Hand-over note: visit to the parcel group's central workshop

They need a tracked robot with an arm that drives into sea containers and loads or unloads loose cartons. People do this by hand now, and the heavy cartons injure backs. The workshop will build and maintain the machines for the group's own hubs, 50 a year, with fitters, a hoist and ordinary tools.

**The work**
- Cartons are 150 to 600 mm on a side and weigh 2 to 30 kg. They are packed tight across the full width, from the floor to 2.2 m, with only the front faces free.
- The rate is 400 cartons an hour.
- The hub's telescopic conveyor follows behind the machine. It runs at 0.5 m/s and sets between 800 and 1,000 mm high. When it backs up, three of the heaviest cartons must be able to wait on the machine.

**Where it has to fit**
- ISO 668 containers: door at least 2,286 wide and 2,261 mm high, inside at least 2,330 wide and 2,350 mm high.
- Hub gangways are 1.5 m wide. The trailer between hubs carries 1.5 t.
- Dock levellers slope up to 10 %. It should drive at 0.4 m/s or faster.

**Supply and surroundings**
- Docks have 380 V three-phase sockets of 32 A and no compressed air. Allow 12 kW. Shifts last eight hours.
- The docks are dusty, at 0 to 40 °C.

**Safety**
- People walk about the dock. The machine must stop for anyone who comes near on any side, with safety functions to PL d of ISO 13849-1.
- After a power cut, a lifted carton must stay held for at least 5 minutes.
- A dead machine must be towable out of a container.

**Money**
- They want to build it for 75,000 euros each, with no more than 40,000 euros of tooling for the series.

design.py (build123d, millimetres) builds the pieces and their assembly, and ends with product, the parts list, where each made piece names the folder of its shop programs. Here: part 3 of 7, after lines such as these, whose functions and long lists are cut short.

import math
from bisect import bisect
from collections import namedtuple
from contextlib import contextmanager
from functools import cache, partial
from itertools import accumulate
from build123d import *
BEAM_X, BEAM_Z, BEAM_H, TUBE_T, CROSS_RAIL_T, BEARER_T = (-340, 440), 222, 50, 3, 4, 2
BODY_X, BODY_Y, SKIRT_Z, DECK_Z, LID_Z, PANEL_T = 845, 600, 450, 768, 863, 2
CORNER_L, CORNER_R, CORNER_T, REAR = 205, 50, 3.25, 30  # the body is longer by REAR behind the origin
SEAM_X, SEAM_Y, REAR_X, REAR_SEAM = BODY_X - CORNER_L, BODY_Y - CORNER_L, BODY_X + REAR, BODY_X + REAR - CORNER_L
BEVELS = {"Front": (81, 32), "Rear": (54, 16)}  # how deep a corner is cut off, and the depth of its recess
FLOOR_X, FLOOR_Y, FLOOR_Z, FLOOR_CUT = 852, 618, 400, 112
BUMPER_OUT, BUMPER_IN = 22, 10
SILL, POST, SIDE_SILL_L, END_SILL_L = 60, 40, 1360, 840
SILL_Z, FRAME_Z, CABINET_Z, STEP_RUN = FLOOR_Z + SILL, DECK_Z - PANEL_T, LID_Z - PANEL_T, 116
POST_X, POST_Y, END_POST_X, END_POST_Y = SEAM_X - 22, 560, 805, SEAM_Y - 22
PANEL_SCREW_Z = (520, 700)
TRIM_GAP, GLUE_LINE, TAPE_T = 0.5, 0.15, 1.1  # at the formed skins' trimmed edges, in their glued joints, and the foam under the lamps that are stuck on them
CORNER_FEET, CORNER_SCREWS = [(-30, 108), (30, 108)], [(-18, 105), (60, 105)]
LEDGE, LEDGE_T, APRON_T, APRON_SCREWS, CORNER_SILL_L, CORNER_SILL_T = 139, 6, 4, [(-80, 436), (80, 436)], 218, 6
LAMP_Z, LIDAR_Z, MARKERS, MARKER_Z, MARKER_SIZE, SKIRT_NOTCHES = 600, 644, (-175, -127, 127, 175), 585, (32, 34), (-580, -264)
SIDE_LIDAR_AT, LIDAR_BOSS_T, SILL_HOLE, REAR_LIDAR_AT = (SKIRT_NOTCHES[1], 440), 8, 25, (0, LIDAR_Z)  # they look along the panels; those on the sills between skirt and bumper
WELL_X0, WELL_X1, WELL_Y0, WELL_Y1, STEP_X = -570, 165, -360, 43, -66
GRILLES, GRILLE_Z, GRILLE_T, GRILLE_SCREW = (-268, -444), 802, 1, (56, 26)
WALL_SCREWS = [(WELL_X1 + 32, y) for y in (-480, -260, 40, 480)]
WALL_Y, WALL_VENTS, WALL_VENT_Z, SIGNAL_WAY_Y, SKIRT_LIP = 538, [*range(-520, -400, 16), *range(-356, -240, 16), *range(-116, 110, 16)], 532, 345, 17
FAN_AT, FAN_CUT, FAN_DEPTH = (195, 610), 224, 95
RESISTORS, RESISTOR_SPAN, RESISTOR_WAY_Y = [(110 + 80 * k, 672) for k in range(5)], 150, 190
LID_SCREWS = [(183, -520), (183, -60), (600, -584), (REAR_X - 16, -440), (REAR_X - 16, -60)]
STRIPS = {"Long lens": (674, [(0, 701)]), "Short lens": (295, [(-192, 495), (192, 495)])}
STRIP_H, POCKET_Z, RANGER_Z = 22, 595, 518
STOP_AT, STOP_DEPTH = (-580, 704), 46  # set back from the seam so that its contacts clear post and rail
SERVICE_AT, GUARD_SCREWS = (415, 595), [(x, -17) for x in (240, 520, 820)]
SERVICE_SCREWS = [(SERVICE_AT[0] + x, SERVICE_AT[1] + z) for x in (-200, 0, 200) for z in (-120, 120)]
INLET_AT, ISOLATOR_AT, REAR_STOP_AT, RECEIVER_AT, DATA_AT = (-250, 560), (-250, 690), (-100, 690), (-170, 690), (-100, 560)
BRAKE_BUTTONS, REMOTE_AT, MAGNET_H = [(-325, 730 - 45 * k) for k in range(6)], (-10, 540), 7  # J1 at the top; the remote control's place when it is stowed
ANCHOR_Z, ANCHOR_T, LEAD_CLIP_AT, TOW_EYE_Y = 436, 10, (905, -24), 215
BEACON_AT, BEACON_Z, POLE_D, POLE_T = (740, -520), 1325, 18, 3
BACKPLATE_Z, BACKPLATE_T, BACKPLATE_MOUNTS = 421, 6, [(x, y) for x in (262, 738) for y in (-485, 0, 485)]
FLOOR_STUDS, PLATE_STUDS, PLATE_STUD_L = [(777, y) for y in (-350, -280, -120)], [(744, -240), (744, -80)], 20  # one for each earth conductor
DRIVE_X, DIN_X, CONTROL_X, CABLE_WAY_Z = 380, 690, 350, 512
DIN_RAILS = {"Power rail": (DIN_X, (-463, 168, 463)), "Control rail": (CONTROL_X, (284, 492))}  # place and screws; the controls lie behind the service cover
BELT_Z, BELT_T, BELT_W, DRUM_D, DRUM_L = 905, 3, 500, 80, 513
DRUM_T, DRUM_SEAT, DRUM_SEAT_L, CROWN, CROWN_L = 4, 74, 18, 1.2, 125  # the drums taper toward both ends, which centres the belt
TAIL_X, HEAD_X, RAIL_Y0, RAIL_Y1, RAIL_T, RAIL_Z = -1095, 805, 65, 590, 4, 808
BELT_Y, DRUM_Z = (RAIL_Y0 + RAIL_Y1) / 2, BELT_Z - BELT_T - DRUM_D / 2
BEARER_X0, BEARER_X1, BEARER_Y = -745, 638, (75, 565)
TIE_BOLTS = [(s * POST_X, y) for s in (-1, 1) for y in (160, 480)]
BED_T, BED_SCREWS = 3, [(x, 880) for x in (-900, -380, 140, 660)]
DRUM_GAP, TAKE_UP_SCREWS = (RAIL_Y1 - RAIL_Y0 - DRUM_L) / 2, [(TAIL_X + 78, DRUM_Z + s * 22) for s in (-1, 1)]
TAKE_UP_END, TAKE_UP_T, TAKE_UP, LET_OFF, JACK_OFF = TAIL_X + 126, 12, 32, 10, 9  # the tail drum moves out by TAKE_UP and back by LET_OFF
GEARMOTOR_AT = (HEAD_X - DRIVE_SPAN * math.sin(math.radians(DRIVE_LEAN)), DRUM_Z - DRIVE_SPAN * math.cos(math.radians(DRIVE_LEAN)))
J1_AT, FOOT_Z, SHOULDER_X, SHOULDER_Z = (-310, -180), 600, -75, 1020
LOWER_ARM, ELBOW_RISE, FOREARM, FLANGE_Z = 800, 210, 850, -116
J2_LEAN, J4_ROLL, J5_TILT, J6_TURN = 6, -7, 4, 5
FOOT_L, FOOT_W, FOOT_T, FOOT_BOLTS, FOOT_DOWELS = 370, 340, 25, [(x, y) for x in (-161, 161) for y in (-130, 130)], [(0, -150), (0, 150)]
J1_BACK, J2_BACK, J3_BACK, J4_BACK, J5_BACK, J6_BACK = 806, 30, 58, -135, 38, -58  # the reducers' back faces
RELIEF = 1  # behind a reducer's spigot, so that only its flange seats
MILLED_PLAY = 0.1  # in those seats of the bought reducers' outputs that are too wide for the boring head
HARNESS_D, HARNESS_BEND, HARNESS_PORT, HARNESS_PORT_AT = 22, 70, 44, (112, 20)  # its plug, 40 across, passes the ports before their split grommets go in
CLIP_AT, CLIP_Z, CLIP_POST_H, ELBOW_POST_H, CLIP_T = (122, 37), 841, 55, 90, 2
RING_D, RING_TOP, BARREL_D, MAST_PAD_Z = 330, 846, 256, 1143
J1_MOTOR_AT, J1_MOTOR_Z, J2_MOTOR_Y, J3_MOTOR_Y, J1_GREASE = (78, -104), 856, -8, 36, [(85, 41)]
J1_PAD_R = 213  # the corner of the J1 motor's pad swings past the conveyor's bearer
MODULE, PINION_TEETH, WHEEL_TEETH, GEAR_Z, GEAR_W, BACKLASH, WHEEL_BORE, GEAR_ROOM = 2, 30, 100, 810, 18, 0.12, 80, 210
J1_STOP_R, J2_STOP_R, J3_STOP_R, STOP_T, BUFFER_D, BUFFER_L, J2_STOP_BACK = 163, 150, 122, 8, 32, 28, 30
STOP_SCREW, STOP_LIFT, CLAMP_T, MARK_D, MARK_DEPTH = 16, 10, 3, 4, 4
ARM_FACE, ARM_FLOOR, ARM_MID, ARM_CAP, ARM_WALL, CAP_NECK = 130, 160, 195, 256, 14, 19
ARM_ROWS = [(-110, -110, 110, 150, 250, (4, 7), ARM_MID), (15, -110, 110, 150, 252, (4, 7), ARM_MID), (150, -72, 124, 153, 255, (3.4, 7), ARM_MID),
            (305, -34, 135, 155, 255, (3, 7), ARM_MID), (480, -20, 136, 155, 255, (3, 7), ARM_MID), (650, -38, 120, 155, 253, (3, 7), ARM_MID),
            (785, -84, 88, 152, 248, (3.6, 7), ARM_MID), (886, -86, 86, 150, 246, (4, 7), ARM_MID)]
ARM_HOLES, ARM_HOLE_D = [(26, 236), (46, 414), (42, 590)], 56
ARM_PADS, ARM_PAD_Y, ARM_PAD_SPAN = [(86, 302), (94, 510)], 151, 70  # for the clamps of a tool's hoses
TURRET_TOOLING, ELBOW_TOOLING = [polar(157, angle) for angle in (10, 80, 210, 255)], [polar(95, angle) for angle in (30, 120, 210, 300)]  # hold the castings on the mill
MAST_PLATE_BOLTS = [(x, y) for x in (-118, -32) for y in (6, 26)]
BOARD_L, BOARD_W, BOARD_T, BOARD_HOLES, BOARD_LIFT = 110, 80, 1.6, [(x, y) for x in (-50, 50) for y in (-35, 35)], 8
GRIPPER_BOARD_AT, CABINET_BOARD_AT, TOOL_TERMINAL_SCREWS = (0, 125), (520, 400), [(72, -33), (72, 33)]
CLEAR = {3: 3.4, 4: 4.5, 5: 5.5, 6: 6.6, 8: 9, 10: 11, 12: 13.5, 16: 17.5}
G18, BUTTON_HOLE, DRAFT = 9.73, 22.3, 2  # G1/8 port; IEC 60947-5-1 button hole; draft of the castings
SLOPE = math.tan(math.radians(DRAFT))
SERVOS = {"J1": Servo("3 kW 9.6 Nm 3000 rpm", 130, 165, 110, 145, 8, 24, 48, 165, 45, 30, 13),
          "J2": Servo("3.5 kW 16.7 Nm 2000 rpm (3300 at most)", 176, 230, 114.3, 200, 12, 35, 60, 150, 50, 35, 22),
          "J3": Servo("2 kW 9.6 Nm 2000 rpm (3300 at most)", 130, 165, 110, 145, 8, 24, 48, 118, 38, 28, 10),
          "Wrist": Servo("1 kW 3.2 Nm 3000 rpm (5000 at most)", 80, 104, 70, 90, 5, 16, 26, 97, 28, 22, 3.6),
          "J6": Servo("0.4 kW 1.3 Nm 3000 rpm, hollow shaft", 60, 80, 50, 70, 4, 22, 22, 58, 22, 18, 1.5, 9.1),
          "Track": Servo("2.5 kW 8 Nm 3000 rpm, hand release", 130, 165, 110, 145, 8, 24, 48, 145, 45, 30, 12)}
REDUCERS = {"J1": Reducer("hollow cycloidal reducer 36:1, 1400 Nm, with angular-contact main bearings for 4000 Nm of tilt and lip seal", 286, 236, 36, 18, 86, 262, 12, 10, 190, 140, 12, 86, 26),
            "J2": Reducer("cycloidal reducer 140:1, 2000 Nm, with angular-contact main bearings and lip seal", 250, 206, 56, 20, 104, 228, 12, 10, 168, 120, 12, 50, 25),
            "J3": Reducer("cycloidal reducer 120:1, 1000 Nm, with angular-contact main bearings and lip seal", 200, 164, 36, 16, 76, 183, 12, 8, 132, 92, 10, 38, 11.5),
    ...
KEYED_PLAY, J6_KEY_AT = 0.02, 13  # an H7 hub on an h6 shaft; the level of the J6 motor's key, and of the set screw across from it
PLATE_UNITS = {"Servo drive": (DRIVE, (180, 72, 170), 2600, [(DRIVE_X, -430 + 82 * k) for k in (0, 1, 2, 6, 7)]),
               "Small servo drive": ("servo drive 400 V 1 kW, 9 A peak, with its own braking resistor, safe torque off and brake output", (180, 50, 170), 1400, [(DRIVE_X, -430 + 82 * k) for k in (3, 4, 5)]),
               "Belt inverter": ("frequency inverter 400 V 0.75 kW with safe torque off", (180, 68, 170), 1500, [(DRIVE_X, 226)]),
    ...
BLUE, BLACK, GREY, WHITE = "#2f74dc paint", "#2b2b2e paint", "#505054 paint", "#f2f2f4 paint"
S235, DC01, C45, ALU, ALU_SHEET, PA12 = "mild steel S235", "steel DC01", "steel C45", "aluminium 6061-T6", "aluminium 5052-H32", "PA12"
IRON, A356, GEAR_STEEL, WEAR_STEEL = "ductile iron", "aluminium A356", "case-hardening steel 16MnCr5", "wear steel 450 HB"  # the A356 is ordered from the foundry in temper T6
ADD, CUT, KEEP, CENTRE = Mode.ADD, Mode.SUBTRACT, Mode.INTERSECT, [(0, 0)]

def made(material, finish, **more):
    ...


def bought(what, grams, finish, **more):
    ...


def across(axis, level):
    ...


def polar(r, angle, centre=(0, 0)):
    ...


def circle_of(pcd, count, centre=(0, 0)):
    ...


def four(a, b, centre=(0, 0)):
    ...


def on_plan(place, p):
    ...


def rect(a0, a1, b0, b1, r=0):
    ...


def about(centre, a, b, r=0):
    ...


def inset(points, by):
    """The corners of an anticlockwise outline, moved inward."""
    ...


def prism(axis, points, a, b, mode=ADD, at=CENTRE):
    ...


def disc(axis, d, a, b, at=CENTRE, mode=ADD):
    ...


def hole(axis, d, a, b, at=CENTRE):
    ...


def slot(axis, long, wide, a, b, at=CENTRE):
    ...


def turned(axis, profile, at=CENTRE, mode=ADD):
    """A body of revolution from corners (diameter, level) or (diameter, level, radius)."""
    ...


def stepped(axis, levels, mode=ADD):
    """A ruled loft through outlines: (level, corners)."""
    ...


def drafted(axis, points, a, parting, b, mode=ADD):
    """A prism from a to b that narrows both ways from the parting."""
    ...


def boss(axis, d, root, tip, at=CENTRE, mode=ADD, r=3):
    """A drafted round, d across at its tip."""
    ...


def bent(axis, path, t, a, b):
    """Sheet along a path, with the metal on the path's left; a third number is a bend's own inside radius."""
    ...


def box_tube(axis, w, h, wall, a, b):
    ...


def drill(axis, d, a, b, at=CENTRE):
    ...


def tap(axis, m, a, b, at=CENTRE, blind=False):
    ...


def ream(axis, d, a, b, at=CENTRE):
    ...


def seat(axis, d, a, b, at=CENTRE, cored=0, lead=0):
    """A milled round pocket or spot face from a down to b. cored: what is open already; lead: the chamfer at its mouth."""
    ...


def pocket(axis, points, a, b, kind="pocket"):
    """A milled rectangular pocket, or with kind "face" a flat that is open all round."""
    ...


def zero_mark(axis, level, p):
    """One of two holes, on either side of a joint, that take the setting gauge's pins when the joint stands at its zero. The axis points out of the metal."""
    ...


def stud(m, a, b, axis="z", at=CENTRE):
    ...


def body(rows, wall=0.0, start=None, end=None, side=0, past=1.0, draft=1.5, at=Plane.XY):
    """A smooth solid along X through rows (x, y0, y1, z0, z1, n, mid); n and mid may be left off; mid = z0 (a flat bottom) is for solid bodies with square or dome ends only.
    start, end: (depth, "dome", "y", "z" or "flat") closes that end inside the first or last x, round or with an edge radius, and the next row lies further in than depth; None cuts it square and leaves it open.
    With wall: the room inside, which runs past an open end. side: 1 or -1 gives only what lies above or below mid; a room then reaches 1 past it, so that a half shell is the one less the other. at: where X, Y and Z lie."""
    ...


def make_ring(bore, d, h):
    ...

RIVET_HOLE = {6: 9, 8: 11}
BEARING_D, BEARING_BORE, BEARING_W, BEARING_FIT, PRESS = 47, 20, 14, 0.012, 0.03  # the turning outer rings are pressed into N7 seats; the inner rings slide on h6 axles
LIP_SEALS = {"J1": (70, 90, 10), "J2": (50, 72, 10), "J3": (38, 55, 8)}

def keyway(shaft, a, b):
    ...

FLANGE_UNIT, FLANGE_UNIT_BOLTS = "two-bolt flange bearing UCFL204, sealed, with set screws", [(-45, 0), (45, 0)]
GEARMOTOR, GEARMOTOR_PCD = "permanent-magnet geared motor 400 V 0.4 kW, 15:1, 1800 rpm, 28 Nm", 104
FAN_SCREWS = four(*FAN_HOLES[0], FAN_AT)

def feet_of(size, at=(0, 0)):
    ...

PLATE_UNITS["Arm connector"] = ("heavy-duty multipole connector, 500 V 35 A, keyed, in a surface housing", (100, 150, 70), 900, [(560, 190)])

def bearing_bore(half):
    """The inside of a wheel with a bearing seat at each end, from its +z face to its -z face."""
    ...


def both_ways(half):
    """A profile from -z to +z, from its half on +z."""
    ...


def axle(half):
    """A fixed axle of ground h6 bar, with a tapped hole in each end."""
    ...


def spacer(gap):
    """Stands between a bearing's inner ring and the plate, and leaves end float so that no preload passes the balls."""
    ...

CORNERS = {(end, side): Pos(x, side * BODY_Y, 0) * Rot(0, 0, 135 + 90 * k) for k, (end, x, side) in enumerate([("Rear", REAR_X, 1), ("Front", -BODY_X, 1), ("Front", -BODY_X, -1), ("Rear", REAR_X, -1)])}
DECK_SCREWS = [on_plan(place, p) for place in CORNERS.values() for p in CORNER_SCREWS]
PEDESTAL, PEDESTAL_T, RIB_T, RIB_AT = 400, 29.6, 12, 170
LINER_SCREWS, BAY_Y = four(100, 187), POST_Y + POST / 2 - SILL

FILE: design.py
@made(S235, "#1c4f9c paint")
def make_lead_anchor():
    """The trailing lead's pulling grip is shackled in the eye, midway between the tracks; the clip holds its slack end on the way to the inlet."""
    root, (x, y) = END_POST_X + REAR + POST / 2, LEAD_CLIP_AT
    with BuildPart() as part:
        prism("z", [(root, -70), (x + 66, y, 20), (x + 66, -y, 20), (root, 70)], ANCHOR_Z - ANCHOR_T, ANCHOR_Z)
        hole("z", 20, ANCHOR_Z - ANCHOR_T, ANCHOR_Z, [(x + 40, 0)])
        tap("z", 8, ANCHOR_Z, ANCHOR_Z - ANCHOR_T, [LEAD_CLIP_AT])
    return part.part


@made(S235, "#1c4f9c paint")
def make_towing_eye():
    """Takes a shackle for towing from the rear. It stands above the rear hatch, which opens with the chains on."""
    root, tip = END_POST_X + REAR + POST / 2, LEAD_CLIP_AT[0] + 66
    with BuildPart() as part:
        prism("z", [(root, -70), (tip, -24, 20), (tip, 24, 20), (root, 70)], ANCHOR_Z - ANCHOR_T, ANCHOR_Z)
        hole("z", 20, ANCHOR_Z - ANCHOR_T, ANCHOR_Z, [(tip - 26, 0)])
    return part.part


@made(S235, "#1c4f9c paint")
def make_post():
    with BuildPart() as part:
        box_tube("z", POST, POST, TUBE_T, SILL_Z, FRAME_Z)
        drill("x", RIVET_HOLE[6], POST / 2, POST / 2 - TUBE_T, [(0, z) for z in PANEL_SCREW_Z])
    return part.part


@made(S235, "#1c4f9c paint")
def make_side_rail():
    with BuildPart() as part:
        box_tube("x", POST, POST, TUBE_T, POST / 2 - POST_X, POST_X + REAR - POST / 2)
    return part.part


@made(S235, "#1c4f9c paint")
def make_front_rail():
    with BuildPart() as part:
        box_tube("y", POST, POST, TUBE_T, POST / 2 - END_POST_Y, END_POST_Y - POST / 2)
    return part.part


@made(S235, "#1c4f9c paint")
def make_cross_rail():
    with BuildPart() as part:
        box_tube("y", POST, POST, CROSS_RAIL_T, POST / 2 - POST_Y, POST_Y - POST / 2)
        drill("z", RIVET_HOLE[8], POST / 2, POST / 2 - CROSS_RAIL_T, [(0, y) for _, y in TIE_BOLTS[:2]])
    return part.part


@made(S235, "#1c4f9c paint")
def make_pedestal_rib():
    """A full-depth beam from sill to sill, which takes the arm's moment straight to both hull sides."""
    top, y = FOOT_Z - PEDESTAL_T, J1_AT[1]
    with BuildPart() as part:
        prism("x", [(-BAY_Y, FLOOR_Z), (BAY_Y, FLOOR_Z), (BAY_Y, SILL_Z - 6), (y + 190, top), (y - 190, top), (-BAY_Y, SILL_Z - 6)], -RIB_T / 2, RIB_T / 2)
        slot("x", 130, 60, -RIB_T, RIB_T, [(y, CABLE_WAY_Z)])
    return part.part


@made(S235, "#1c4f9c paint")
def make_pedestal_web():
    with BuildPart() as part:
        prism("y", rect(RIB_T / 2 - RIB_AT, RIB_AT - RIB_T / 2, SILL_Z, FOOT_Z - PEDESTAL_T), -RIB_T / 2, RIB_T / 2)
    return part.part


@made(S235, "#1c4f9c paint")
def make_pedestal_plate():
    with BuildPart() as part:
        prism("z", about((0, 0), PEDESTAL, PEDESTAL), -PEDESTAL_T, 0)
        hole("z", 90, 0, -PEDESTAL_T)
        tap("z", 16, 0, -PEDESTAL_T, FOOT_BOLTS)
        ream("z", 12 - PRESS, 0, -PEDESTAL_T, FOOT_DOWELS)
        tap("z", 6, 0, -12, LINER_SCREWS, blind=True)
    return part.part


BUMPER_SECTION = [(-BUMPER_IN, -12), (BUMPER_OUT, -12, 5), (BUMPER_OUT, 19, 5), (-BUMPER_IN, 19), (-BUMPER_IN, 3), (0, 3), (0, -3), (-BUMPER_IN, -3)]
MITRE = 22.5


def bumper(length, mitres):
    """A length of edge profile along x; y = 0 is the floor plate's edge."""
    lean = [math.tan(math.radians(m)) for m in mitres]
    with BuildPart() as part:
        prism("x", BUMPER_SECTION, -length, length)
        prism("z", [(-length / 2 + 30 * lean[0], -30), (length / 2 - 30 * lean[1], -30), (length / 2 + 30 * lean[1], 30), (-length / 2 - 30 * lean[0], 30)], -30, 30, KEEP)
    return part.part


BUMPER_SEAM = 2
BUMPERS = {"side": FLOOR_X - FLOOR_CUT + (REAR - BUMPER_SEAM) / 2, "end": 2 * (FLOOR_Y - FLOOR_CUT), "corner": FLOOR_CUT * math.sqrt(2)}


@made("rubber EPDM", "#3e3c3f plastic")
def make_side_bumper():
    return bumper(BUMPERS["side"], (MITRE, 0))


@made("rubber EPDM", "#3e3c3f plastic")
def make_side_bumper_mirrored():
    return bumper(BUMPERS["side"], (0, MITRE))


@made("rubber EPDM", "#3e3c3f plastic")
def make_end_bumper():
    return bumper(BUMPERS["end"], (MITRE, MITRE))


@made("rubber EPDM", "#3e3c3f plastic")
def make_corner_bumper():
    return bumper(BUMPERS["corner"], (MITRE, MITRE))


@made(S235, BLUE)
def make_corner_foot():
    high = SKIRT_Z - FLOOR_Z
    with BuildPart() as part:
        turned("z", [(0, -5), (15, -5), (16, -4.5), (16, 0), (48, 0), (48, 24), (38, 26), (38, high - 1), (36, high), (0, high)])
    return part.part


@made(ALU, "aluminium")
def make_backplate():
    top, under = BACKPLATE_Z, BACKPLATE_Z - BACKPLATE_T
    with BuildPart() as part:
        prism("z", rect(242, 758, -505, 505, 10), under, top)
        hole("z", 7, under, top, BACKPLATE_MOUNTS)
        ream("z", 6, top, under, PLATE_STUDS)
        tap("z", 5, top, under, [p for _, size, _, spots in PLATE_UNITS.values() for at in spots for p in feet_of(size, at)] + [(x, y) for x, holes in DIN_RAILS.values() for y in holes])
        tap("z", 3, top, under, four(*BOARD_HOLES[0], CABINET_BOARD_AT))
    return part.part


# ================================================================ Body panels
# A corner's origin is where the body's two faces would meet; its y points into the body.
CORNER_STEPS = [(FLOOR_Z, 0), (492, 0), (503, 0.45), (538, 0.35), (548, 0), (554, 0), (568, 1), (668, 1), (700, 0), (FRAME_Z + 50, 0)]  # level and share of the recess, before trimming
CORNER_BACK = (CORNER_L - 4.5) / math.sqrt(2)
MARKER_FACES = [Plane((v / math.sqrt(2), abs(v) / math.sqrt(2), MARKER_Z), (1, math.copysign(1, v), 0), (math.copysign(1, v), -1, 0)) for v in MARKERS]

BODY_PLAN = [(*on_plan(place, (s * BEVELS[end][0], BEVELS[end][0])), CORNER_R) for (end, _), place in CORNERS.items() for s in (-1, 1)]


def corner_plan(end, share):
    cut = BEVELS[end][0] + share * BEVELS[end][1]
    return [(-CORNER_L, CORNER_L), (-cut, cut, CORNER_R), (cut, cut, CORNER_R), (CORNER_L, CORNER_L)]


def corner_inside(end):
    depth = BEVELS[end][1]
    face = [(z, share * depth) for z, share in CORNER_STEPS]
    back = inset([*face, (face[-1][0], CORNER_L), (face[0][0], CORNER_L)], CORNER_T)[:-2]
    with BuildPart() as part:
        stepped("z", [(z, inset(corner_plan(end, (y - CORNER_T) / depth), CORNER_T)) for z, y, _ in back])
    return part.part


def corner(end):
    """A vacuum-formed skin. Two screws in the deck and two in the corner sill hold it by its ledges, and it draws off outward."""
    floor = sum(BEVELS[end])
    with BuildPart() as part:
        stepped("z", [(z, corner_plan(end, share)) for z, share in CORNER_STEPS])
        prism("x", rect(0, CORNER_BACK, SKIRT_Z + TRIM_GAP, FRAME_Z - TRIM_GAP), -CORNER_L, CORNER_L, KEEP)
        add(corner_inside(end), mode=CUT)
        drill("y", BUTTON_HOLE + 0.2, floor, floor + CORNER_T, [(0, LIDAR_Z)])
        if end == "Front":
            drill("y", 16, floor, floor + CORNER_T, [(x, LAMP_Z) for x in (-20, 0, 20)])  # behind the lens
        for face in MARKER_FACES * (end == "Rear"):
            drill(face, 8, 0, -CORNER_T)
    return part.part


@made("ABS", BLUE)
def make_front_corner():
    return corner("Front")


@made("ABS", BLUE)
def make_rear_corner():
    return corner("Rear")


def ledge(end):
    """Cemented into a corner's top and bottom."""
    with BuildPart() as part:
        prism("z", inset(corner_plan(end, 0), CORNER_T), 0, LEDGE_T)
        prism("x", rect(0, LEDGE - APRON_T, 0, LEDGE_T), -CORNER_L, CORNER_L, KEEP)
        hole("z", 5, 0, LEDGE_T, CORNER_SCREWS)
    return part.part


@made("ABS", "black plastic")
def make_front_ledge():
    return ledge("Front")


@made("ABS", "black plastic")
def make_rear_ledge():
    return ledge("Rear")


@made("ABS", "black plastic")
def make_corner_apron():
    x, z = APRON_SCREWS[1]
    with BuildPart() as part:
        prism("y", rect(-x - 14, x + 14, z - 10, SKIRT_Z + 24, 2), LEDGE - APRON_T, LEDGE)
        prism("y", rect(20 - x, x - 20, FLOOR_Z, SKIRT_Z + 1, 3), LEDGE - APRON_T, LEDGE, CUT)  # passes over the corner's foot
        hole("y", 6, LEDGE - APRON_T, LEDGE, APRON_SCREWS)
    return part.part


@made("acrylic", "white plastic")
def make_corner_lens():
    with BuildPart() as part:
        prism("z", [(-56, -22, 3), (46, -22, 3), (80, 20, 2), (18, 20), (-8, -4), (-58, -4), (-58, 1), (-10, 1), (10, 20), (-48, 20, 3), (-70, -4, 3)], -1.5, 1.5)
    return part.part


def lens(length):
    with BuildPart() as part:
        prism("z", about((0, 0), length - 0.6, STRIP_H - 0.6, 2), 0, 3)
    return part.part


@made("acrylic", "white plastic")
def make_long_lens():
    return lens(STRIPS["Long lens"][0])


@made("acrylic", "white plastic")
def make_short_lens():
    return lens(STRIPS["Short lens"][0])


LIP_Z = SKIRT_Z - 2 * PANEL_T  # round the cabinet a lip shuts the gap between panel and sill


def end_panel(top):
    """The face at -x with its two returns, which are screwed to the posts."""
    back = 15 - END_POST_X
    bent("z", [(back, SEAM_Y), (-BODY_X, SEAM_Y), (-BODY_X, -SEAM_Y), (back, -SEAM_Y)], PANEL_T, SKIRT_Z, top)
    prism("y", rect(18 - BODY_X, 0, 0, SILL_Z + 3), -BODY_Y, BODY_Y, CUT)
    hole("y", 7, -BODY_Y, BODY_Y, [(-END_POST_X, z) for z in PANEL_SCREW_Z])


POCKET_MOUTH = [(-238, -15, 2), (238, -15, 2), (195, 15, 2), (-195, 15, 2)]


@made(DC01, BLUE)
def make_front_panel():
    with BuildPart() as part:
        end_panel(740)
        bent("y", [(18 - BODY_X, DECK_Z), (-BODY_X, DECK_Z - 18), (-BODY_X, 730)], PANEL_T, 4 - SEAM_Y, SEAM_Y - 4)
        for length, spots in STRIPS.values():
            prism("x", about((0, 0), length, STRIP_H, 2), -BODY_X, PANEL_T - BODY_X, CUT, spots)
        prism("x", POCKET_MOUTH, -BODY_X, PANEL_T - BODY_X, CUT, [(0, POCKET_Z)])
        hole("x", BUTTON_HOLE, -BODY_X, PANEL_T - BODY_X, [(0, RANGER_Z)])
    return part.part


POCKET_X, RADAR_SCREWS = 30 - BODY_X, [(-50, POCKET_Z), (50, POCKET_Z)]


@made(DC01, "#1c4f9c paint")
def make_radar_pocket():
    with BuildPart() as part:
        bent("y", [(PANEL_T - BODY_X, POCKET_Z - 19), (POCKET_X, POCKET_Z - 19), (POCKET_X, POCKET_Z + 25), (PANEL_T - BODY_X, POCKET_Z + 25)], PANEL_T, -290, 290)
        prism("x", about((0, POCKET_Z + 2), 71, 15, 2), POCKET_X - PANEL_T, POCKET_X, CUT)
        hole("x", 4.5, POCKET_X - PANEL_T, POCKET_X, RADAR_SCREWS)
    return part.part


@bought("safety radar sensor 24 V 2 W, 110 degrees, PL d", 200, "#8c8430 plastic")
def make_radar():
    with BuildPart() as part:
        prism("x", about((0, POCKET_Z + 2), 120, 34, 4), POCKET_X, POCKET_X + 30)
        prism("x", about((0, POCKET_Z + 2), 70, 14, 2), POCKET_X - 22, POCKET_X)
        tap("x", 4, POCKET_X, POCKET_X + 10, RADAR_SCREWS)
    return part.part


@made(DC01, BLUE)
def make_rear_panel():
    face = (-BODY_X, PANEL_T - BODY_X)
    with BuildPart() as part:
        end_panel(FRAME_Z)
        hole("x", BUTTON_HOLE, *face, [(-y, z) for y, z in (ISOLATOR_AT, REAR_STOP_AT, RECEIVER_AT, DATA_AT, REAR_LIDAR_AT, *BRAKE_BUTTONS)])
        hole("x", 61, *face, [(-INLET_AT[0], INLET_AT[1])])
        hole("x", 6.4, *face, four(32, 32, (-INLET_AT[0], INLET_AT[1])))
        prism("x", about((-FAN_AT[0], FAN_AT[1]), FAN_CUT, FAN_CUT, 2), *face, CUT)
        hole("x", 4.5, *face, [(-y, z) for y, z in FAN_SCREWS])
        bent("y", [(-BODY_X, SKIRT_Z + 10), (-BODY_X, LIP_Z), (SKIRT_LIP - BODY_X, LIP_Z)], PANEL_T, 6 - SEAM_Y, SEAM_Y - 6)
    return part.part


def side_panel(at):
    """The face at -y with its two returns, which are screwed to the posts. at: gives the panel's own x for the body's."""
    back = 15 - POST_Y
    bent("z", [(-SEAM_X, back), (-SEAM_X, -BODY_Y), (REAR_SEAM, -BODY_Y), (REAR_SEAM, back)], PANEL_T, SKIRT_Z, FRAME_Z)
    prism("x", rect(18 - BODY_Y, 0, 0, SILL_Z + 3), -BODY_X, BODY_X, CUT)
    hole("x", 7, -BODY_X, BODY_X, [(-POST_Y, z) for z in PANEL_SCREW_Z])
    prism("y", about((0, SKIRT_Z), 56, 32, 3), -BODY_Y, PANEL_T - BODY_Y, CUT, [(at(x), 0) for x in SKIRT_NOTCHES])
    bent("x", [(-BODY_Y, SKIRT_Z + 10), (-BODY_Y, LIP_Z), (SKIRT_LIP - BODY_Y, LIP_Z)], PANEL_T, at(WELL_X1), at(REAR_SEAM - 6))
    hole("y", BUTTON_HOLE, -BODY_Y, PANEL_T - BODY_Y, [(at(STOP_AT[0]), STOP_AT[1])])


GUARD_X0, GUARD_FOOT_X, GUARD_X1 = WELL_X1 + 5, WELL_X1 + 42, REAR_X - 3
GUARD_END_SCREWS = [(GUARD_X1 - 24, z) for z in (876, 894)]


@made(DC01, BLUE)
def make_left_panel():
    edge = CABINET_Z - 2 * PANEL_T
    run = Vector(STEP_RUN, 0, edge - FRAME_Z)
    with BuildPart() as part:
        side_panel(lambda x: x)
        prism("y", [(STEP_X, FRAME_Z), (REAR_SEAM - 4, FRAME_Z), (REAR_SEAM - 4, edge), (STEP_X + STEP_RUN, edge)], -BODY_Y, PANEL_T - BODY_Y)
        bent("x", [(28 - BODY_Y, CABINET_Z), (-BODY_Y, CABINET_Z), (-BODY_Y, edge - 10)], PANEL_T, STEP_X + STEP_RUN + 4, REAR_SEAM - 4)
        bent(Plane((STEP_X, 0, FRAME_Z), (0, 1, 0), run), [(28 - BODY_Y, 2 * PANEL_T), (-BODY_Y, 2 * PANEL_T), (-BODY_Y, -5)], PANEL_T, 30, run.length - 4)
        hole("z", 6.4, CABINET_Z, edge, LID_SCREWS[2:3])
    return part.part


@made(DC01, BLUE)
def make_right_panel():
    with BuildPart() as part:
        side_panel(lambda x: REAR - x)
        prism("y", about((REAR - SERVICE_AT[0], SERVICE_AT[1]), 370, 210, 15), -BODY_Y, PANEL_T - BODY_Y, CUT)
        hole("y", 6.4, -BODY_Y, PANEL_T - BODY_Y, [(REAR - x, z) for x, z in SERVICE_SCREWS])
    return part.part


@made(DC01, BLUE)
def make_wall_wing():
    """Carries the well's wall on to a side panel, between sill and rail."""
    skin, rail, under = BODY_Y - PANEL_T, POST_Y + POST / 2 + 2, FRAME_Z - POST - 2
    with BuildPart() as part:
        prism("x", [(WALL_Y + 2, SILL_Z + 2), (skin, SILL_Z + 2), (skin, FRAME_Z - 2), (rail, FRAME_Z - 2), (rail, under, 4), (WALL_Y + 2, under)], -PANEL_T / 2, PANEL_T / 2)
    return part.part


@made(DC01, BLUE)
def make_service_cover():
    with BuildPart() as part:
        prism("y", about(SERVICE_AT, 424, 264, 10), BODY_Y, BODY_Y + PANEL_T)
        hole("y", 6, BODY_Y, BODY_Y + PANEL_T, SERVICE_SCREWS)
    return part.part


@made(DC01, BLUE)
def make_deck():
    with BuildPart() as part:
        prism("z", BODY_PLAN, FRAME_Z, DECK_Z)
        well = [(WELL_X0, WELL_Y1, 5), (WELL_X0, WELL_Y0, 5), (STEP_X, WELL_Y0, 5), (STEP_X, -BODY_Y - 1), (REAR_SEAM - 3, -BODY_Y - 1), (REAR_SEAM - 3, -520, 5), (780, -420, 20),
                (780, -30, 20), (GUARD_FOOT_X, -30, 5), (GUARD_FOOT_X, -3, 5), (WELL_X1 + 4, -3), (WELL_X1 + 4, WELL_Y1, 5)]
        prism("z", well, FRAME_Z, DECK_Z, CUT)
        prism("z", rect(-BODY_X - 1, 20 - BODY_X, -SEAM_Y, SEAM_Y), FRAME_Z, DECK_Z, CUT)
        prism("z", rect(648, 815, 5, 365, 10), FRAME_Z, DECK_Z, CUT)  # for the belt's gearmotor
        hole("z", 6.4, FRAME_Z, DECK_Z, GUARD_SCREWS)
        hole("z", 4.8, FRAME_Z, DECK_Z, DECK_SCREWS)
        hole("z", 10, FRAME_Z, DECK_Z, TIE_BOLTS)
    return part.part


@made(DC01, "#202028 paint")
def make_well_liner():
    floor, far = FOOT_Z + PANEL_T, WELL_Y1 + PANEL_T
    with BuildPart() as part:
        bent("x", [(-537, FRAME_Z - POST + 10), (-537, FOOT_Z), (far, FOOT_Z), (far, FRAME_Z - 1)], PANEL_T, WELL_X0 - 20, WELL_X1 - 1)
        prism("z", about(J1_AT, FOOT_L + 10, FOOT_W + 10, 10), FOOT_Z, floor, CUT)
        hole("z", 7, FOOT_Z, floor, four(*LINER_SCREWS[0], J1_AT))
    return part.part


GRILLE_SCREWS = [p for y in GRILLES for p in four(*GRILLE_SCREW, (y, GRILLE_Z))]
RESISTOR_SCREWS = [(y, z + s * RESISTOR_SPAN / 2) for y, z in RESISTORS for s in (-1, 1)]
WALL_WAYS = [(y, CABLE_WAY_Z) for y in (SIGNAL_WAY_Y, RESISTOR_WAY_Y)]


@made(DC01, "#202028 paint")
def make_well_wall():
    """The cabinet's front wall, across the whole body. The cooling air leaves by the grilles and by the slots in front of the drives."""
    face, grilles = (WELL_X1, WELL_X1 + PANEL_T), [(y, GRILLE_Z) for y in GRILLES]
    with BuildPart() as part:
        bent("y", [(WELL_X1, FRAME_Z - 1), (WELL_X1, SILL_Z), (WELL_X1 + 60, SILL_Z)], PANEL_T, -WALL_Y, WALL_Y)
        bent("y", [(WELL_X1 + 32, CABINET_Z), (WELL_X1, CABINET_Z), (WELL_X1, FRAME_Z - 1)], PANEL_T, -WALL_Y, -4)
        prism("x", rect(4 - BODY_Y, -530, FRAME_Z + 2, CABINET_Z - 8, 2), *face)
        prism("x", about((0, 0), 122, 38, 2), *face, CUT, grilles)
        prism("x", about((0, 0), 96, 63, 2), *face, CUT, grilles)
        hole("x", 4.8, *face, GRILLE_SCREWS)
        slot("x", 6, 100, *face, [(y, WALL_VENT_Z) for y in WALL_VENTS])
        hole("x", 90, *face, [(J1_AT[1], CABLE_WAY_Z)])  # cable ways
        slot("x", 130, 60, *face, WALL_WAYS)
        hole("x", 6.4, *face, RESISTOR_SCREWS)
        hole("z", 7, SILL_Z, SILL_Z + PANEL_T, WALL_SCREWS)
        hole("z", 6.4, CABINET_Z, CABINET_Z - PANEL_T, LID_SCREWS[:2])
    return part.part


@made("stainless steel 304", "stainless steel")
def make_fan_grille():
    with BuildPart() as part:
        prism("z", about((0, 0), 128, 70, 3), 0, GRILLE_T)
        prism("z", about((0, 0), 10, 10, 1), 0, GRILLE_T, CUT, [(14 * i, 13 * k) for i in range(-4, 5) for k in range(-2, 3) if (abs(i), abs(k)) != (4, 2)])
        hole("z", 4.8, 0, GRILLE_T, four(*GRILLE_SCREW))
    return part.part


@made(DC01, BLUE)
def make_cabinet_back():
    with BuildPart() as part:
        bent("z", [(REAR_SEAM - 3, -BODY_Y), *((x, y, r - PANEL_T) for x, y, r in BODY_PLAN[6:]), (REAR_X, -PANEL_T)], PANEL_T, DECK_Z, CABINET_Z)
    return part.part


@made(S235, BLUE)
def make_lid_ledge():
    with BuildPart() as part:
        prism("z", rect(REAR_X - 30, REAR_X - PANEL_T, -460, -30), CABINET_Z - 6, CABINET_Z)
        tap("z", 5, CABINET_Z, CABINET_Z - 6, LID_SCREWS[3:])
    return part.part


@made(DC01, BLUE)
def make_belt_guard():
    with BuildPart() as part:
        bent("x", [(RAIL_Y0 - 2, BELT_Z + 3), (-PANEL_T, BELT_Z + 3), (-PANEL_T, DECK_Z + PANEL_T), (-28, DECK_Z + PANEL_T)], PANEL_T, GUARD_X0, GUARD_X1)
        prism("y", rect(WELL_X1, GUARD_FOOT_X, DECK_Z, DECK_Z + 6), -30, 1, CUT)
        hole("z", 6, DECK_Z, DECK_Z + PANEL_T, GUARD_SCREWS)
        hole("y", 5.5, -PANEL_T, 0, GUARD_END_SCREWS)
    return part.part


@made(DC01, BLUE)
def make_guard_end():
    with BuildPart() as part:
        bent("z", [(GUARD_X1 - 36, 0), (GUARD_X1, 0), (GUARD_X1, RAIL_Y0 - 2)], PANEL_T, DECK_Z + 1, BELT_Z - 1)
        hole("y", 6.4, 0, PANEL_T, GUARD_END_SCREWS)
    return part.part


@made(DC01, BLUE)
def make_guard_front():
    top, bearer = BELT_Z + 3 - PANEL_T, BEARER_Y[0] - 32
    with BuildPart() as part:
        prism("x", [(0, DECK_Z), (bearer, DECK_Z), (bearer, RAIL_Z + 2, 2), (RAIL_Y0 - 2, RAIL_Z + 2), (RAIL_Y0 - 2, top), (0, top, PANEL_T)], GUARD_X0, GUARD_X0 + PANEL_T)
    return part.part


BEACON_SCREWS = [(BEACON_AT[0] + s * 34, BEACON_AT[1]) for s in (-1, 1)]


@made(DC01, BLUE)
def make_lid():
    with BuildPart() as part:
        prism("z", [(WELL_X1, -BODY_Y), *BODY_PLAN[6:], (REAR_X, -3), (WELL_X1, -3)], CABINET_Z, LID_Z)
        bent("y", [(WELL_X1 + 10, LID_Z), (WELL_X1 - 4, LID_Z), (WELL_X1 - 4, LID_Z - 18)], PANEL_T, 33 - BODY_Y, -3)
        prism("z", rect(WELL_X1 - 1, WELL_X1 + 3, 30 - BODY_Y, 33 - BODY_Y), CABINET_Z, LID_Z, CUT)
        hole("z", 6, CABINET_Z, LID_Z, LID_SCREWS)
        hole("z", 6, CABINET_Z, LID_Z, BEACON_SCREWS)
        hole("z", 20, CABINET_Z, LID_Z, [BEACON_AT])
    return part.part


@made(S235, BLUE)
def make_beacon_doubler():
    """Takes a knock on the pole out to the lid's supported edges."""
    with BuildPart() as part:
        prism("z", [(600, -568, 10), (810, -568, 10), (842, -536, 10), (842, -400, 10), (600, -400, 10)], CABINET_Z - 6, CABINET_Z)
        hole("z", 20, CABINET_Z - 6, CABINET_Z, [BEACON_AT])
        tap("z", 5, CABINET_Z, CABINET_Z - 6, BEACON_SCREWS)
    return part.part


@made(PA12, BLACK)
def make_beacon_foot():
    with BuildPart() as part:
        prism("z", about((0, 0), 84, 54, 10), 0, 6)
        stepped("z", [(6, about((0, 0), 54, 54, 8)), (46, about((0, 0), 52, 52, 8)), (52, about((0, 0), 40, 40, 6))])
        turned("z", [(0, 50), (34, 50), (34, 66), (40, 70), (40, 92), (28, 100), (0, 100)])
        disc("z", 19.4, 0, -10)  # lines the cable's hole in the lid
        turned("z", [(0, -10), (14, -10), (14, 50), (18.3, 50), (18.3, 99), (20, 100), (0, 100)], mode=CUT)
        hole("z", 5.5, 0, 6, [(x - BEACON_AT[0], 0) for x, _ in BEACON_SCREWS])
    return part.part


@made(ALU, BLACK)
def make_beacon_pole():
    return make_ring(POLE_D - 2 * POLE_T, POLE_D, BEACON_Z + 20 - LID_Z - 50)


# ================================================================ Conveyor
HEAD_BOLTS = [(HEAD_X + x, DRUM_Z) for x, _ in FLANGE_UNIT_BOLTS]


def conveyor_rail(side):
    """side 1 is the rail toward the arm, whose foot points to +y; y = 0 is the outer face."""
    inner = side * RAIL_T
    with BuildPart() as part:
        bent("x", [(0, BELT_Z - 2), (0, RAIL_Z), (side * 36, RAIL_Z)][::side], RAIL_T, TAIL_X + 60, 870)
        slot("y", 30, 100, 0, inner, [(HEAD_X, DRUM_Z + 35)])
        hole("y", 7, 0, inner, BED_SCREWS)
        hole("y", 10, 0, inner, HEAD_BOLTS)
        hole("y", RIVET_HOLE[8], 0, inner, TAKE_UP_SCREWS)
    return part.part


@made(S235, BLACK)
def make_inner_rail():
    return conveyor_rail(1)


@made(S235, BLACK)
def make_outer_rail():
    return conveyor_rail(-1)


@made(S235, BLACK)
def make_bearer():
    with BuildPart() as part:
        box_tube("x", 60, RAIL_Z - DECK_Z, BEARER_T, BEARER_X0, BEARER_X1)
    return part.part


@made(S235, BLACK)
def make_bearer_front():
    with BuildPart() as part:
        prism("x", rect(BEARER_Y[0] - 30, BEARER_Y[1] + 30, DECK_Z, RAIL_Z, 2), BEARER_X0 - 4, BEARER_X0)
    return part.part


@made(S235, BLACK)
def make_bearer_tie():
    with BuildPart() as part:
        prism("z", rect(-20, 20, BEARER_Y[0] + 30, BEARER_Y[1] - 30), 0, 6)
        hole("z", 10, 0, 6, [(0, y) for _, y in TIE_BOLTS[:2]])
    return part.part


@made(S235, BLACK)
def make_gearmotor_plate():
    """Its tail shuts the gap between deck and rail beside the toothed belt."""
    tail, low, top = REAR_X - 6 - GEARMOTOR_AT[0], DECK_Z + 4 - GEARMOTOR_AT[1], RAIL_Z + 18 - GEARMOTOR_AT[1]
    with BuildPart() as part:
        prism("y", [(-48, -50, 6), (48, -50, 6), (48, low, 6), (tail, low, 6), (tail, top, 6), (-48, top, 6)], -6, 0)
        hole("y", 36, -6, 0)
        slot("y", 9, 15, -6, 0, circle_of(GEARMOTOR_PCD, 4))
    return part.part


@made(DC01, BLACK)
def make_gearmotor_roof():
    """Shuts the deck's opening under the belt."""
    with BuildPart() as part:
        prism("z", rect(652, 825, RAIL_Y0, 375, 2), DECK_Z, DECK_Z + 1.5)
    return part.part


@made(S235, "#3e3c3f paint")
def make_take_up_plate():
    half, nip = TAKE_UP_T / 2, TAIL_X + 16
    with BuildPart() as part:
        prism("y", [(TAIL_X - 18, DRUM_Z - 18, 17), (nip, DRUM_Z - 18, 6), (nip, RAIL_Z - 8, 6), (TAKE_UP_END, RAIL_Z - 8, 3), (TAKE_UP_END, BELT_Z - 2, 3),
                    (nip, BELT_Z - 2, 3), (nip, DRUM_Z + 18, 6), (TAIL_X - 18, DRUM_Z + 18, 17)], -half, half)
        hole("y", CLEAR[10], -half, half, [(TAIL_X, DRUM_Z)])
        slot("y", TAKE_UP + LET_OFF + CLEAR[8], CLEAR[8], -half, half, [(x + (TAKE_UP - LET_OFF) / 2, z) for x, z in TAKE_UP_SCREWS])
    return part.part


@made(S235, "#3e3c3f paint")
def make_nip_guard():
    """Fills both nips of the tail drum to within 5 mm of drum and belt. Each take-up plate carries one to the middle of the belt."""
    half = (RAIL_Y1 - RAIL_Y0) / 4 - 1
    with BuildPart() as part:
        bent("y", [(26, 34), (44, 14), (44, -14), (26, -34)], RAIL_T, -half, half)
    return part.part


@made(S235, BLACK)
def make_take_up_block():
    with BuildPart() as part:
        prism("x", about((0, 0), 20, 20), -8, 8)
        tap("x", 8, 8, -8, [(10 - JACK_OFF, 0)])
    return part.part


@bought("flush-head self-clinching stud M10 x 30", 17, "zinc steel")
def make_bearing_stud():
    with BuildPart() as part:
        disc("z", 10.06, -RAIL_T, 0)  # its head, which sinks into the sheet, is left off
        stud(10, 0, 30 - RAIL_T)
    return part.part


@made("stainless steel 304", "stainless steel")
def make_slider_bed():
    y0, y1, top = RAIL_Y0 + RAIL_T, RAIL_Y1 - RAIL_T, BELT_Z - BELT_T
    with BuildPart() as part:
        bent("x", [(y1, top - 36), (y1, top), (y0, top), (y0, top - 36)], BED_T, TAIL_X + 88, HEAD_X - 56)
        hole("y", 6.4, y0, y1, BED_SCREWS)
    return part.part


@made(S235, BLUE)
def make_drum_tube():
    end, bore = DRUM_L / 2 - 3, DRUM_D - 2 * DRUM_T
    with BuildPart() as part:
        turned("z", both_ways([(DRUM_D, end - CROWN_L), (DRUM_D - CROWN, end), (DRUM_SEAT, end), (DRUM_SEAT, end - DRUM_SEAT_L), (bore, end - DRUM_SEAT_L)]))
    return part.part


# A drum's end centres in the tube's bored seat, so that the journals run true when it is welded.
DRUM_PLUG = [(DRUM_SEAT - 2, -20), (DRUM_SEAT - 0.04, -19), (DRUM_SEAT - 0.04, -3), (DRUM_D - CROWN, -3), (DRUM_D - CROWN, -0.5), (DRUM_D - CROWN - 1, 0)]
DRUM_KEY = about((0, DRUM_GAP + 44), 6, 20, 3)


@made(S235, BLUE)
def make_tail_drum_end():
    with BuildPart() as part:
        turned("z", DRUM_PLUG + bearing_bore(0)[:4] + [(41, -20)])
    return part.part


@made(S235, BLUE)
def make_head_drum_end():
    with BuildPart() as part:
        turned("z", [(0, -20), *DRUM_PLUG, (26, 0), (26, DRUM_GAP), (20, DRUM_GAP), (20, DRUM_GAP + 55), (18, DRUM_GAP + 56), (0, DRUM_GAP + 56)])
        pocket("x", DRUM_KEY, 10, 6.5)
    return part.part


@made(S235, BLUE)
def make_idle_drum_end():
    with BuildPart() as part:
        turned("z", [(0, -20), *DRUM_PLUG, (26, 0), (26, DRUM_GAP), (19.98, DRUM_GAP), (19.98, DRUM_GAP + 30), (18, DRUM_GAP + 31), (0, DRUM_GAP + 31)])
    return part.part


@bought("push-on plastic end cap for UCFL204", 12, "black plastic")
def make_bearing_cap():
    with BuildPart() as part:
        turned("z", [(57.92, 14), (62, 14), (62, 35, 3), (0, 35), (0, 33), (57.92, 33)])
    return part.part


@bought("parallel key DIN 6885 A 6x6x20", 5, "steel")
def make_drum_key():
    with BuildPart() as part:
        prism("x", DRUM_KEY, 6.5, 12.5)
    return part.part


@made(C45, "zinc steel")
def make_tail_axle():
    return axle((RAIL_Y1 - RAIL_Y0) / 2)


@made(S235, "zinc steel")
def make_tail_spacer():
    return spacer(DRUM_GAP)


@made(S235, "zinc steel")
def make_distance_tube():
    """Lies between the tail drum's inner rings, and leads the axle from one to the other."""
    return spacer(DRUM_L - 2 * BEARING_W)


# ================================================================ Arm
# Each casting is its drafted outside, less its core, less what is machined.
R1, R2, R3, R4, R5, R6 = (REDUCERS[f"J{k}"] for k in range(1, 7))
BASE_TOP = J1_BACK - R1.length + 4
BASE_ROOF = BASE_TOP - 30
SHOULDER = (SHOULDER_X, SHOULDER_Z)


@cache
def base_outside():
    under = FOOT_Z - 4
    with BuildPart() as part:
        drafted("z", about((0, 0), FOOT_L, FOOT_W, 24), under, under, FOOT_Z + FOOT_T + 2)
        turned("z", [(0, FOOT_Z), (280, FOOT_Z), (280, FOOT_Z + FOOT_T), (250, FOOT_Z + FOOT_T + 6, 8), (222, BASE_TOP + 4, 3), (0, BASE_TOP + 4)])
        drafted("z", rect(90, J1_STOP_R + 19, -20, 20, 16), FOOT_Z, FOOT_Z, BASE_TOP + 3)
    return part.part


@cache
def base_core():
    with BuildPart() as part:
        turned("z", [(0, FOOT_Z - 44), (206, FOOT_Z - 44), (216, FOOT_Z - 4), (180, BASE_ROOF - 4, 6), (0, BASE_ROOF - 4)])
    return part.part


@made(IRON, BLACK)
def make_arm_base():
    with BuildPart() as part:
        add(base_outside())
        add(base_core(), mode=CUT)
        pocket("z", about((0, 0), FOOT_L + 2, FOOT_W + 2), FOOT_Z - 4, FOOT_Z, "face")
        seat("z", 166, BASE_ROOF - 5, BASE_ROOF)
        pocket("z", rect(-116, J1_STOP_R + 22, -116, 116), BASE_TOP + 4, BASE_TOP, "face")
        seat("z", R1.out + MILLED_PLAY, BASE_TOP, BASE_TOP - 4, lead=1)
        seat("z", 60, BASE_TOP - 4, BASE_ROOF)
        seat("z", 34, FOOT_Z + FOOT_T + 3, FOOT_Z + FOOT_T, FOOT_BOLTS)
        drill("z", CLEAR[R1.out_screw], BASE_TOP - 4, BASE_ROOF, circle_of(R1.out_pcd, 8))
        tap("z", STOP_SCREW, BASE_TOP, BASE_TOP - 29, [(J1_STOP_R, 0)], blind=True)
        drill("z", CLEAR[16], FOOT_Z, FOOT_Z + FOOT_T + 2, FOOT_BOLTS)
        ream("z", 12.03, FOOT_Z, FOOT_Z + FOOT_T + 2, FOOT_DOWELS)
        zero_mark("-x", -113, (0, BASE_TOP - 12))
    return part.part


RING_Z, J2_SEAT, J3_SEAT = J1_BACK - R1.seat, J2_BACK + R2.seat, J3_BACK + R3.seat


@cache
def turret_outside():
    with BuildPart() as part:
        turned("z", [(0, RING_Z - 12), (RING_D, RING_Z - 12), (RING_D, RING_Z + 26, 4), (RING_D - 24, RING_Z + 34, 6), (RING_D - 30, RING_TOP - 6, 14), (200, RING_TOP + 4), (0, RING_TOP + 4)])
        prism("x", [(0, RING_Z - 6), (170, RING_Z - 2.5), (170, RING_TOP - 4), (0, RING_TOP + 2), (-170, RING_TOP - 4), (-170, RING_Z - 2.5)], -200, 200, KEEP)
        drafted("y", rect(6, 150, RING_Z + 14, J1_MOTOR_Z + 12, 8), -172, 0, 10)
        disc("z", 2 * J1_PAD_R, RING_Z - 12, J1_MOTOR_Z + 12, mode=KEEP)
        drafted("y", [(-150, 820), (-44, 820), (-44, 880, 20), (-10, 930), (-196, 990), (-176, 900, 100)], J2_MOTOR_Y - 2, 0, 52)
        drafted("y", rect(-138, -12, 1090, MAST_PAD_Z + 5, 5), J2_MOTOR_Y - 2, 0, 48)
        for tip in (J2_MOTOR_Y - 4, J2_SEAT + 4):
            boss("y", BARREL_D - 2 * SLOPE * abs(tip), 0, tip, [SHOULDER])
        boss("y", R2.spigot - 12, J2_SEAT + 4, J2_BACK + 4, [SHOULDER], CUT, 5)
    return part.part


@cache
def turret_print():
    """Lies on the motor's pad, and reaches back to the parting."""
    with BuildPart() as part:
        drafted("y", rect(2, 154, J1_MOTOR_Z - 10, J1_MOTOR_Z + 45), -176, 0, 14)
        prism("z", about((0, 0), 400, 400), J1_MOTOR_Z + 3, J1_MOTOR_Z + 50, KEEP)
    return part.part


@cache
def turret_core():
    with BuildPart() as part:
        turned("z", [(0, RING_Z - 70), (R1.spigot - 10, RING_Z - 45), (R1.spigot - 10, J1_BACK - 8), (GEAR_ROOM - 10, J1_BACK - 3), (GEAR_ROOM - 10, GEAR_Z + GEAR_W, 5), (70, GEAR_Z + GEAR_W), (70, RING_TOP + 40), (0, RING_TOP + 50)])
        turned("z", [(0, GEAR_Z - 8), (98, GEAR_Z - 8, 5), (98, J1_MOTOR_Z + 6), (0, J1_MOTOR_Z + 6)], [J1_MOTOR_AT])
        add(turret_print())
    return part.part

@made(IRON, BLUE)
def make_turret():
    m1, m2, roof = SERVOS["J1"], SERVOS["J2"], GEAR_Z + GEAR_W + 3
    with BuildPart() as part:
        add(turret_outside())
        add(turret_core(), mode=CUT)
        drill("z", 6.6, RING_Z, RING_Z + 36, TURRET_TOOLING)
        pocket("z", rect(-168, 168, -168, 168), RING_Z - 6, RING_Z, "face")
        seat("z", R1.spigot, RING_Z, J1_BACK + RELIEF, cored=180, lead=1)
        seat("z", GEAR_ROOM, J1_BACK - 8, roof, cored=60)
        seat("z", LIP_SEALS["J1"][1], roof, roof + 11, cored=60, lead=0.5)
        seat("z", 78, roof + 11, J1_MOTOR_Z + 4, cored=60)
        seat("z", 18, RING_TOP + 2, RING_TOP - 3, J1_GREASE)
        tap("z", G18, RING_TOP - 3, roof, J1_GREASE)
        seat("z", 22, RING_TOP + 2, CLIP_Z, [CLIP_AT])
        tap("z", 8, CLIP_Z, CLIP_Z - 14, [CLIP_AT], blind=True)
        tap("z", R1.screw, RING_Z, RING_Z + 22, circle_of(R1.pcd, R1.count), blind=True)
        pocket("z", rect(-4, 160, -180, -37, 11), J1_MOTOR_Z + 4, J1_MOTOR_Z)
        seat("z", m1.pilot, J1_MOTOR_Z, J1_MOTOR_Z - 5, [J1_MOTOR_AT], cored=90, lead=0.5)
        tap("z", m1.screw, J1_MOTOR_Z, J1_MOTOR_Z - 15, circle_of(m1.pcd, 4, J1_MOTOR_AT), blind=True)
        pocket("z", rect(-140, -10, -14, 92), MAST_PAD_Z + 6, MAST_PAD_Z, "face")
        tap("z", 8, MAST_PAD_Z, MAST_PAD_Z - 18, MAST_PLATE_BOLTS, blind=True)
        seat("y", BARREL_D + 4, J2_SEAT + 4, J2_SEAT, [SHOULDER], cored=180)
        seat("y", R2.spigot, J2_SEAT, J2_BACK - RELIEF, [SHOULDER], lead=1)
        tap("y", R2.screw, J2_SEAT, J2_SEAT - 20, circle_of(R2.pcd, R2.count, SHOULDER), blind=True)
        seat("y", BARREL_D + 4, J2_MOTOR_Y - 4, J2_MOTOR_Y, [SHOULDER])
        seat("y", m2.pilot, J2_MOTOR_Y, J2_MOTOR_Y + 5, [SHOULDER], lead=0.5)
        seat("y", LIP_SEALS["J2"][1], J2_MOTOR_Y + 5, J2_BACK - 10, [SHOULDER], lead=0.5)
        seat("y", 60, J2_BACK - 10, J2_BACK, [SHOULDER])
        tap("y", m2.screw, J2_MOTOR_Y, J2_MOTOR_Y + 22, circle_of(m2.pcd, 4, SHOULDER), blind=True)
        zero_mark("-x", -RING_D / 2, (0, RING_Z + 10))
        zero_mark("-x", SHOULDER_X - R2.flange / 2, (J2_SEAT - 10, SHOULDER_Z))
    return part.part


def gear_teeth(teeth, a, b):
    """Involute teeth of 20 degrees, with a tooth on +x."""
    pitch_r, angle = MODULE * teeth / 2, math.radians(20)
    base_r, root_r, tip_r = pitch_r * math.cos(angle), pitch_r - 1.25 * MODULE, pitch_r + MODULE

    def half_width(r):
        here = math.acos(min(base_r / r, 1))
        return math.degrees((math.pi * MODULE / 2 - BACKLASH) / (2 * pitch_r) + math.tan(angle) - angle - math.tan(here) + here)

    radii = (max(base_r, root_r), pitch_r, tip_r)
    step, edges = 360 / teeth, []
    for mid in (k * step for k in range(teeth)):
        rising, falling = ([polar(r, mid + side * half_width(r)) for r in (root_r, *radii)] for side in (-1, 1))
        tooth = [Edge.make_three_point_arc(*rising[1:]), Edge.make_line(rising[3], falling[3]), Edge.make_three_point_arc(*falling[:0:-1])]
        edges += [Edge.make_line(*rising[:2]), *tooth, Edge.make_line(*falling[1::-1])] if base_r > root_r else tooth
        edges.append(Edge.make_line(falling[0], polar(root_r, mid + step - half_width(root_r))))
    with BuildSketch(across("z", a)) as sketch:
        add(Face(Wire(edges)))
    extrude(sketch.sketch, b - a, dir=(0, 0, 1))


# What a ground bore has over its shaft. The pinion's is H7 and slides on by hand; the wheel is warmed to 120 C and dropped onto its shoulder.
GEAR_FIT = {SERVOS["J1"].shaft: KEYED_PLAY, WHEEL_BORE: -0.06}


def gear_bore(d, a, b):
    turned("z", [(0, a), (d + 1, a), (d + GEAR_FIT[d], a + 0.5), (d + GEAR_FIT[d], b - 0.5), (d + 1, b), (0, b)], mode=CUT)
    keyway(d, a, b)


@made(GEAR_STEEL, "steel")
def make_j1_pinion():
    with BuildPart() as part:
        gear_teeth(PINION_TEETH, -2, GEAR_W + 2)
        turned("z", [(0, GEAR_W + 2), (42, GEAR_W + 2), (42, GEAR_W + 15), (40, GEAR_W + 16), (0, GEAR_W + 16)])
        gear_bore(SERVOS["J1"].shaft, -2, GEAR_W + 16)
        tap("x", 5, -21, -11, [(0, GEAR_W + 9)])
    return part.part


@made(GEAR_STEEL, "steel")
def make_j1_wheel():
    with BuildPart() as part:
        gear_teeth(WHEEL_TEETH, 0, GEAR_W)
        gear_bore(WHEEL_BORE, 0, GEAR_W)
    return part.part


def stop_ring(r, reach, horns):
    """A ring under a reducer's screws, with horns that meet the buffer 2 degrees outside the controller's limits."""
    with BuildPart() as part:
        disc("z", r.flange + 4, 0, STOP_T)
        for angle in horns:
            prism(Plane.XY.rotated((0, 0, angle)), [(r.pcd / 2, -16), (reach - 10, -8), (reach + 8, -8, 3), (reach + 8, 8, 3), (reach - 10, 8), (r.pcd / 2, 16)], 0, STOP_T)
        hole("z", r.spigot, 0, STOP_T)
        drill("z", CLEAR[r.screw], STOP_T, 0, circle_of(r.pcd, r.count))
    return part.part


# Ranges from the pose as drawn; J2, J3 and J5 count positive as the link swings up and back.
RANGES = {"J1": (-170, 170), "J2": (-135 - J2_LEAN, 80 - J2_LEAN), "J3": (-80 + J2_LEAN, 150 + J2_LEAN), "J4": (-180 - J4_ROLL, 180 - J4_ROLL),
          "J5": (-30 - J5_TILT, 210 - J5_TILT), "J6": (-360 - J6_TURN, 360 - J6_TURN)}


def overrun(reach):
    return math.degrees(math.asin((BUFFER_D / 2 + 8) / reach)) + 2


@made(WEAR_STEEL, BLUE)
def make_j1_stop_ring():
    return stop_ring(R1, J1_STOP_R, [180])


@made(WEAR_STEEL, BLUE)
def make_j2_stop_ring():
    return stop_ring(R2, J2_STOP_R, [J2_LEAN + J2_STOP_BACK - 90 + end + way * overrun(J2_STOP_R) for end, way in zip(RANGES["J2"], (-1, 1))])


@made(WEAR_STEEL, BLUE)
def make_j3_stop_ring():
    return stop_ring(R3, J3_STOP_R, [J2_LEAN + 90 - end - way * overrun(J3_STOP_R) for end, way in zip(RANGES["J3"], (-1, 1))])


ALONG_ARM = Plane((0, 0, 0), (0, 0, 1), (0, 1, 0))
ARM_ENDS = dict(start=(110, "z"), end=(86, "z"), at=ALONG_ARM, draft=DRAFT)
Hub = namedtuple("Hub", "at reducer d opening")
HUBS = [Hub((0, 0), R2, 200, 144), Hub((0, LOWER_ARM), R3, 154, 114)]
BUFFERS = [polar(J2_STOP_R, 90 - J2_STOP_BACK), (0, LOWER_ARM - J3_STOP_R)]


@cache
def lower_arm_outside():
    with BuildPart() as part:
        add(body(ARM_ROWS, **ARM_ENDS))
        for hub in HUBS:
            boss("y", hub.d, ARM_MID - 8, ARM_FACE - 3, [hub.at])
            boss("y", hub.opening + 30, ARM_MID + 8, ARM_CAP + 4, [hub.at])
        boss("y", 44, ARM_MID - 20, ARM_FACE - 3, BUFFERS, r=2)
        for p in ARM_PADS:
            drafted("y", about(p, 26, ARM_PAD_SPAN + 22, 6), ARM_PAD_Y, ARM_PAD_Y + 12, ARM_PAD_Y + 12)
    return part.part


@cache
def lower_arm_prints():
    with BuildPart() as part:
        for hub in HUBS:
            boss("y", hub.opening - 14, ARM_MID + 5, ARM_CAP + 40, [hub.at])
        boss("y", ARM_HOLE_D - 12, ARM_MID - 5, ARM_FACE - 5, ARM_HOLES)
        x, z = HARNESS_PORT_AT
        turned("x", [(0, x - 40), (HARNESS_PORT, x - 40), (HARNESS_PORT, x + 30), (0, x + 36)], [(ARM_MID, z)])
    return part.part
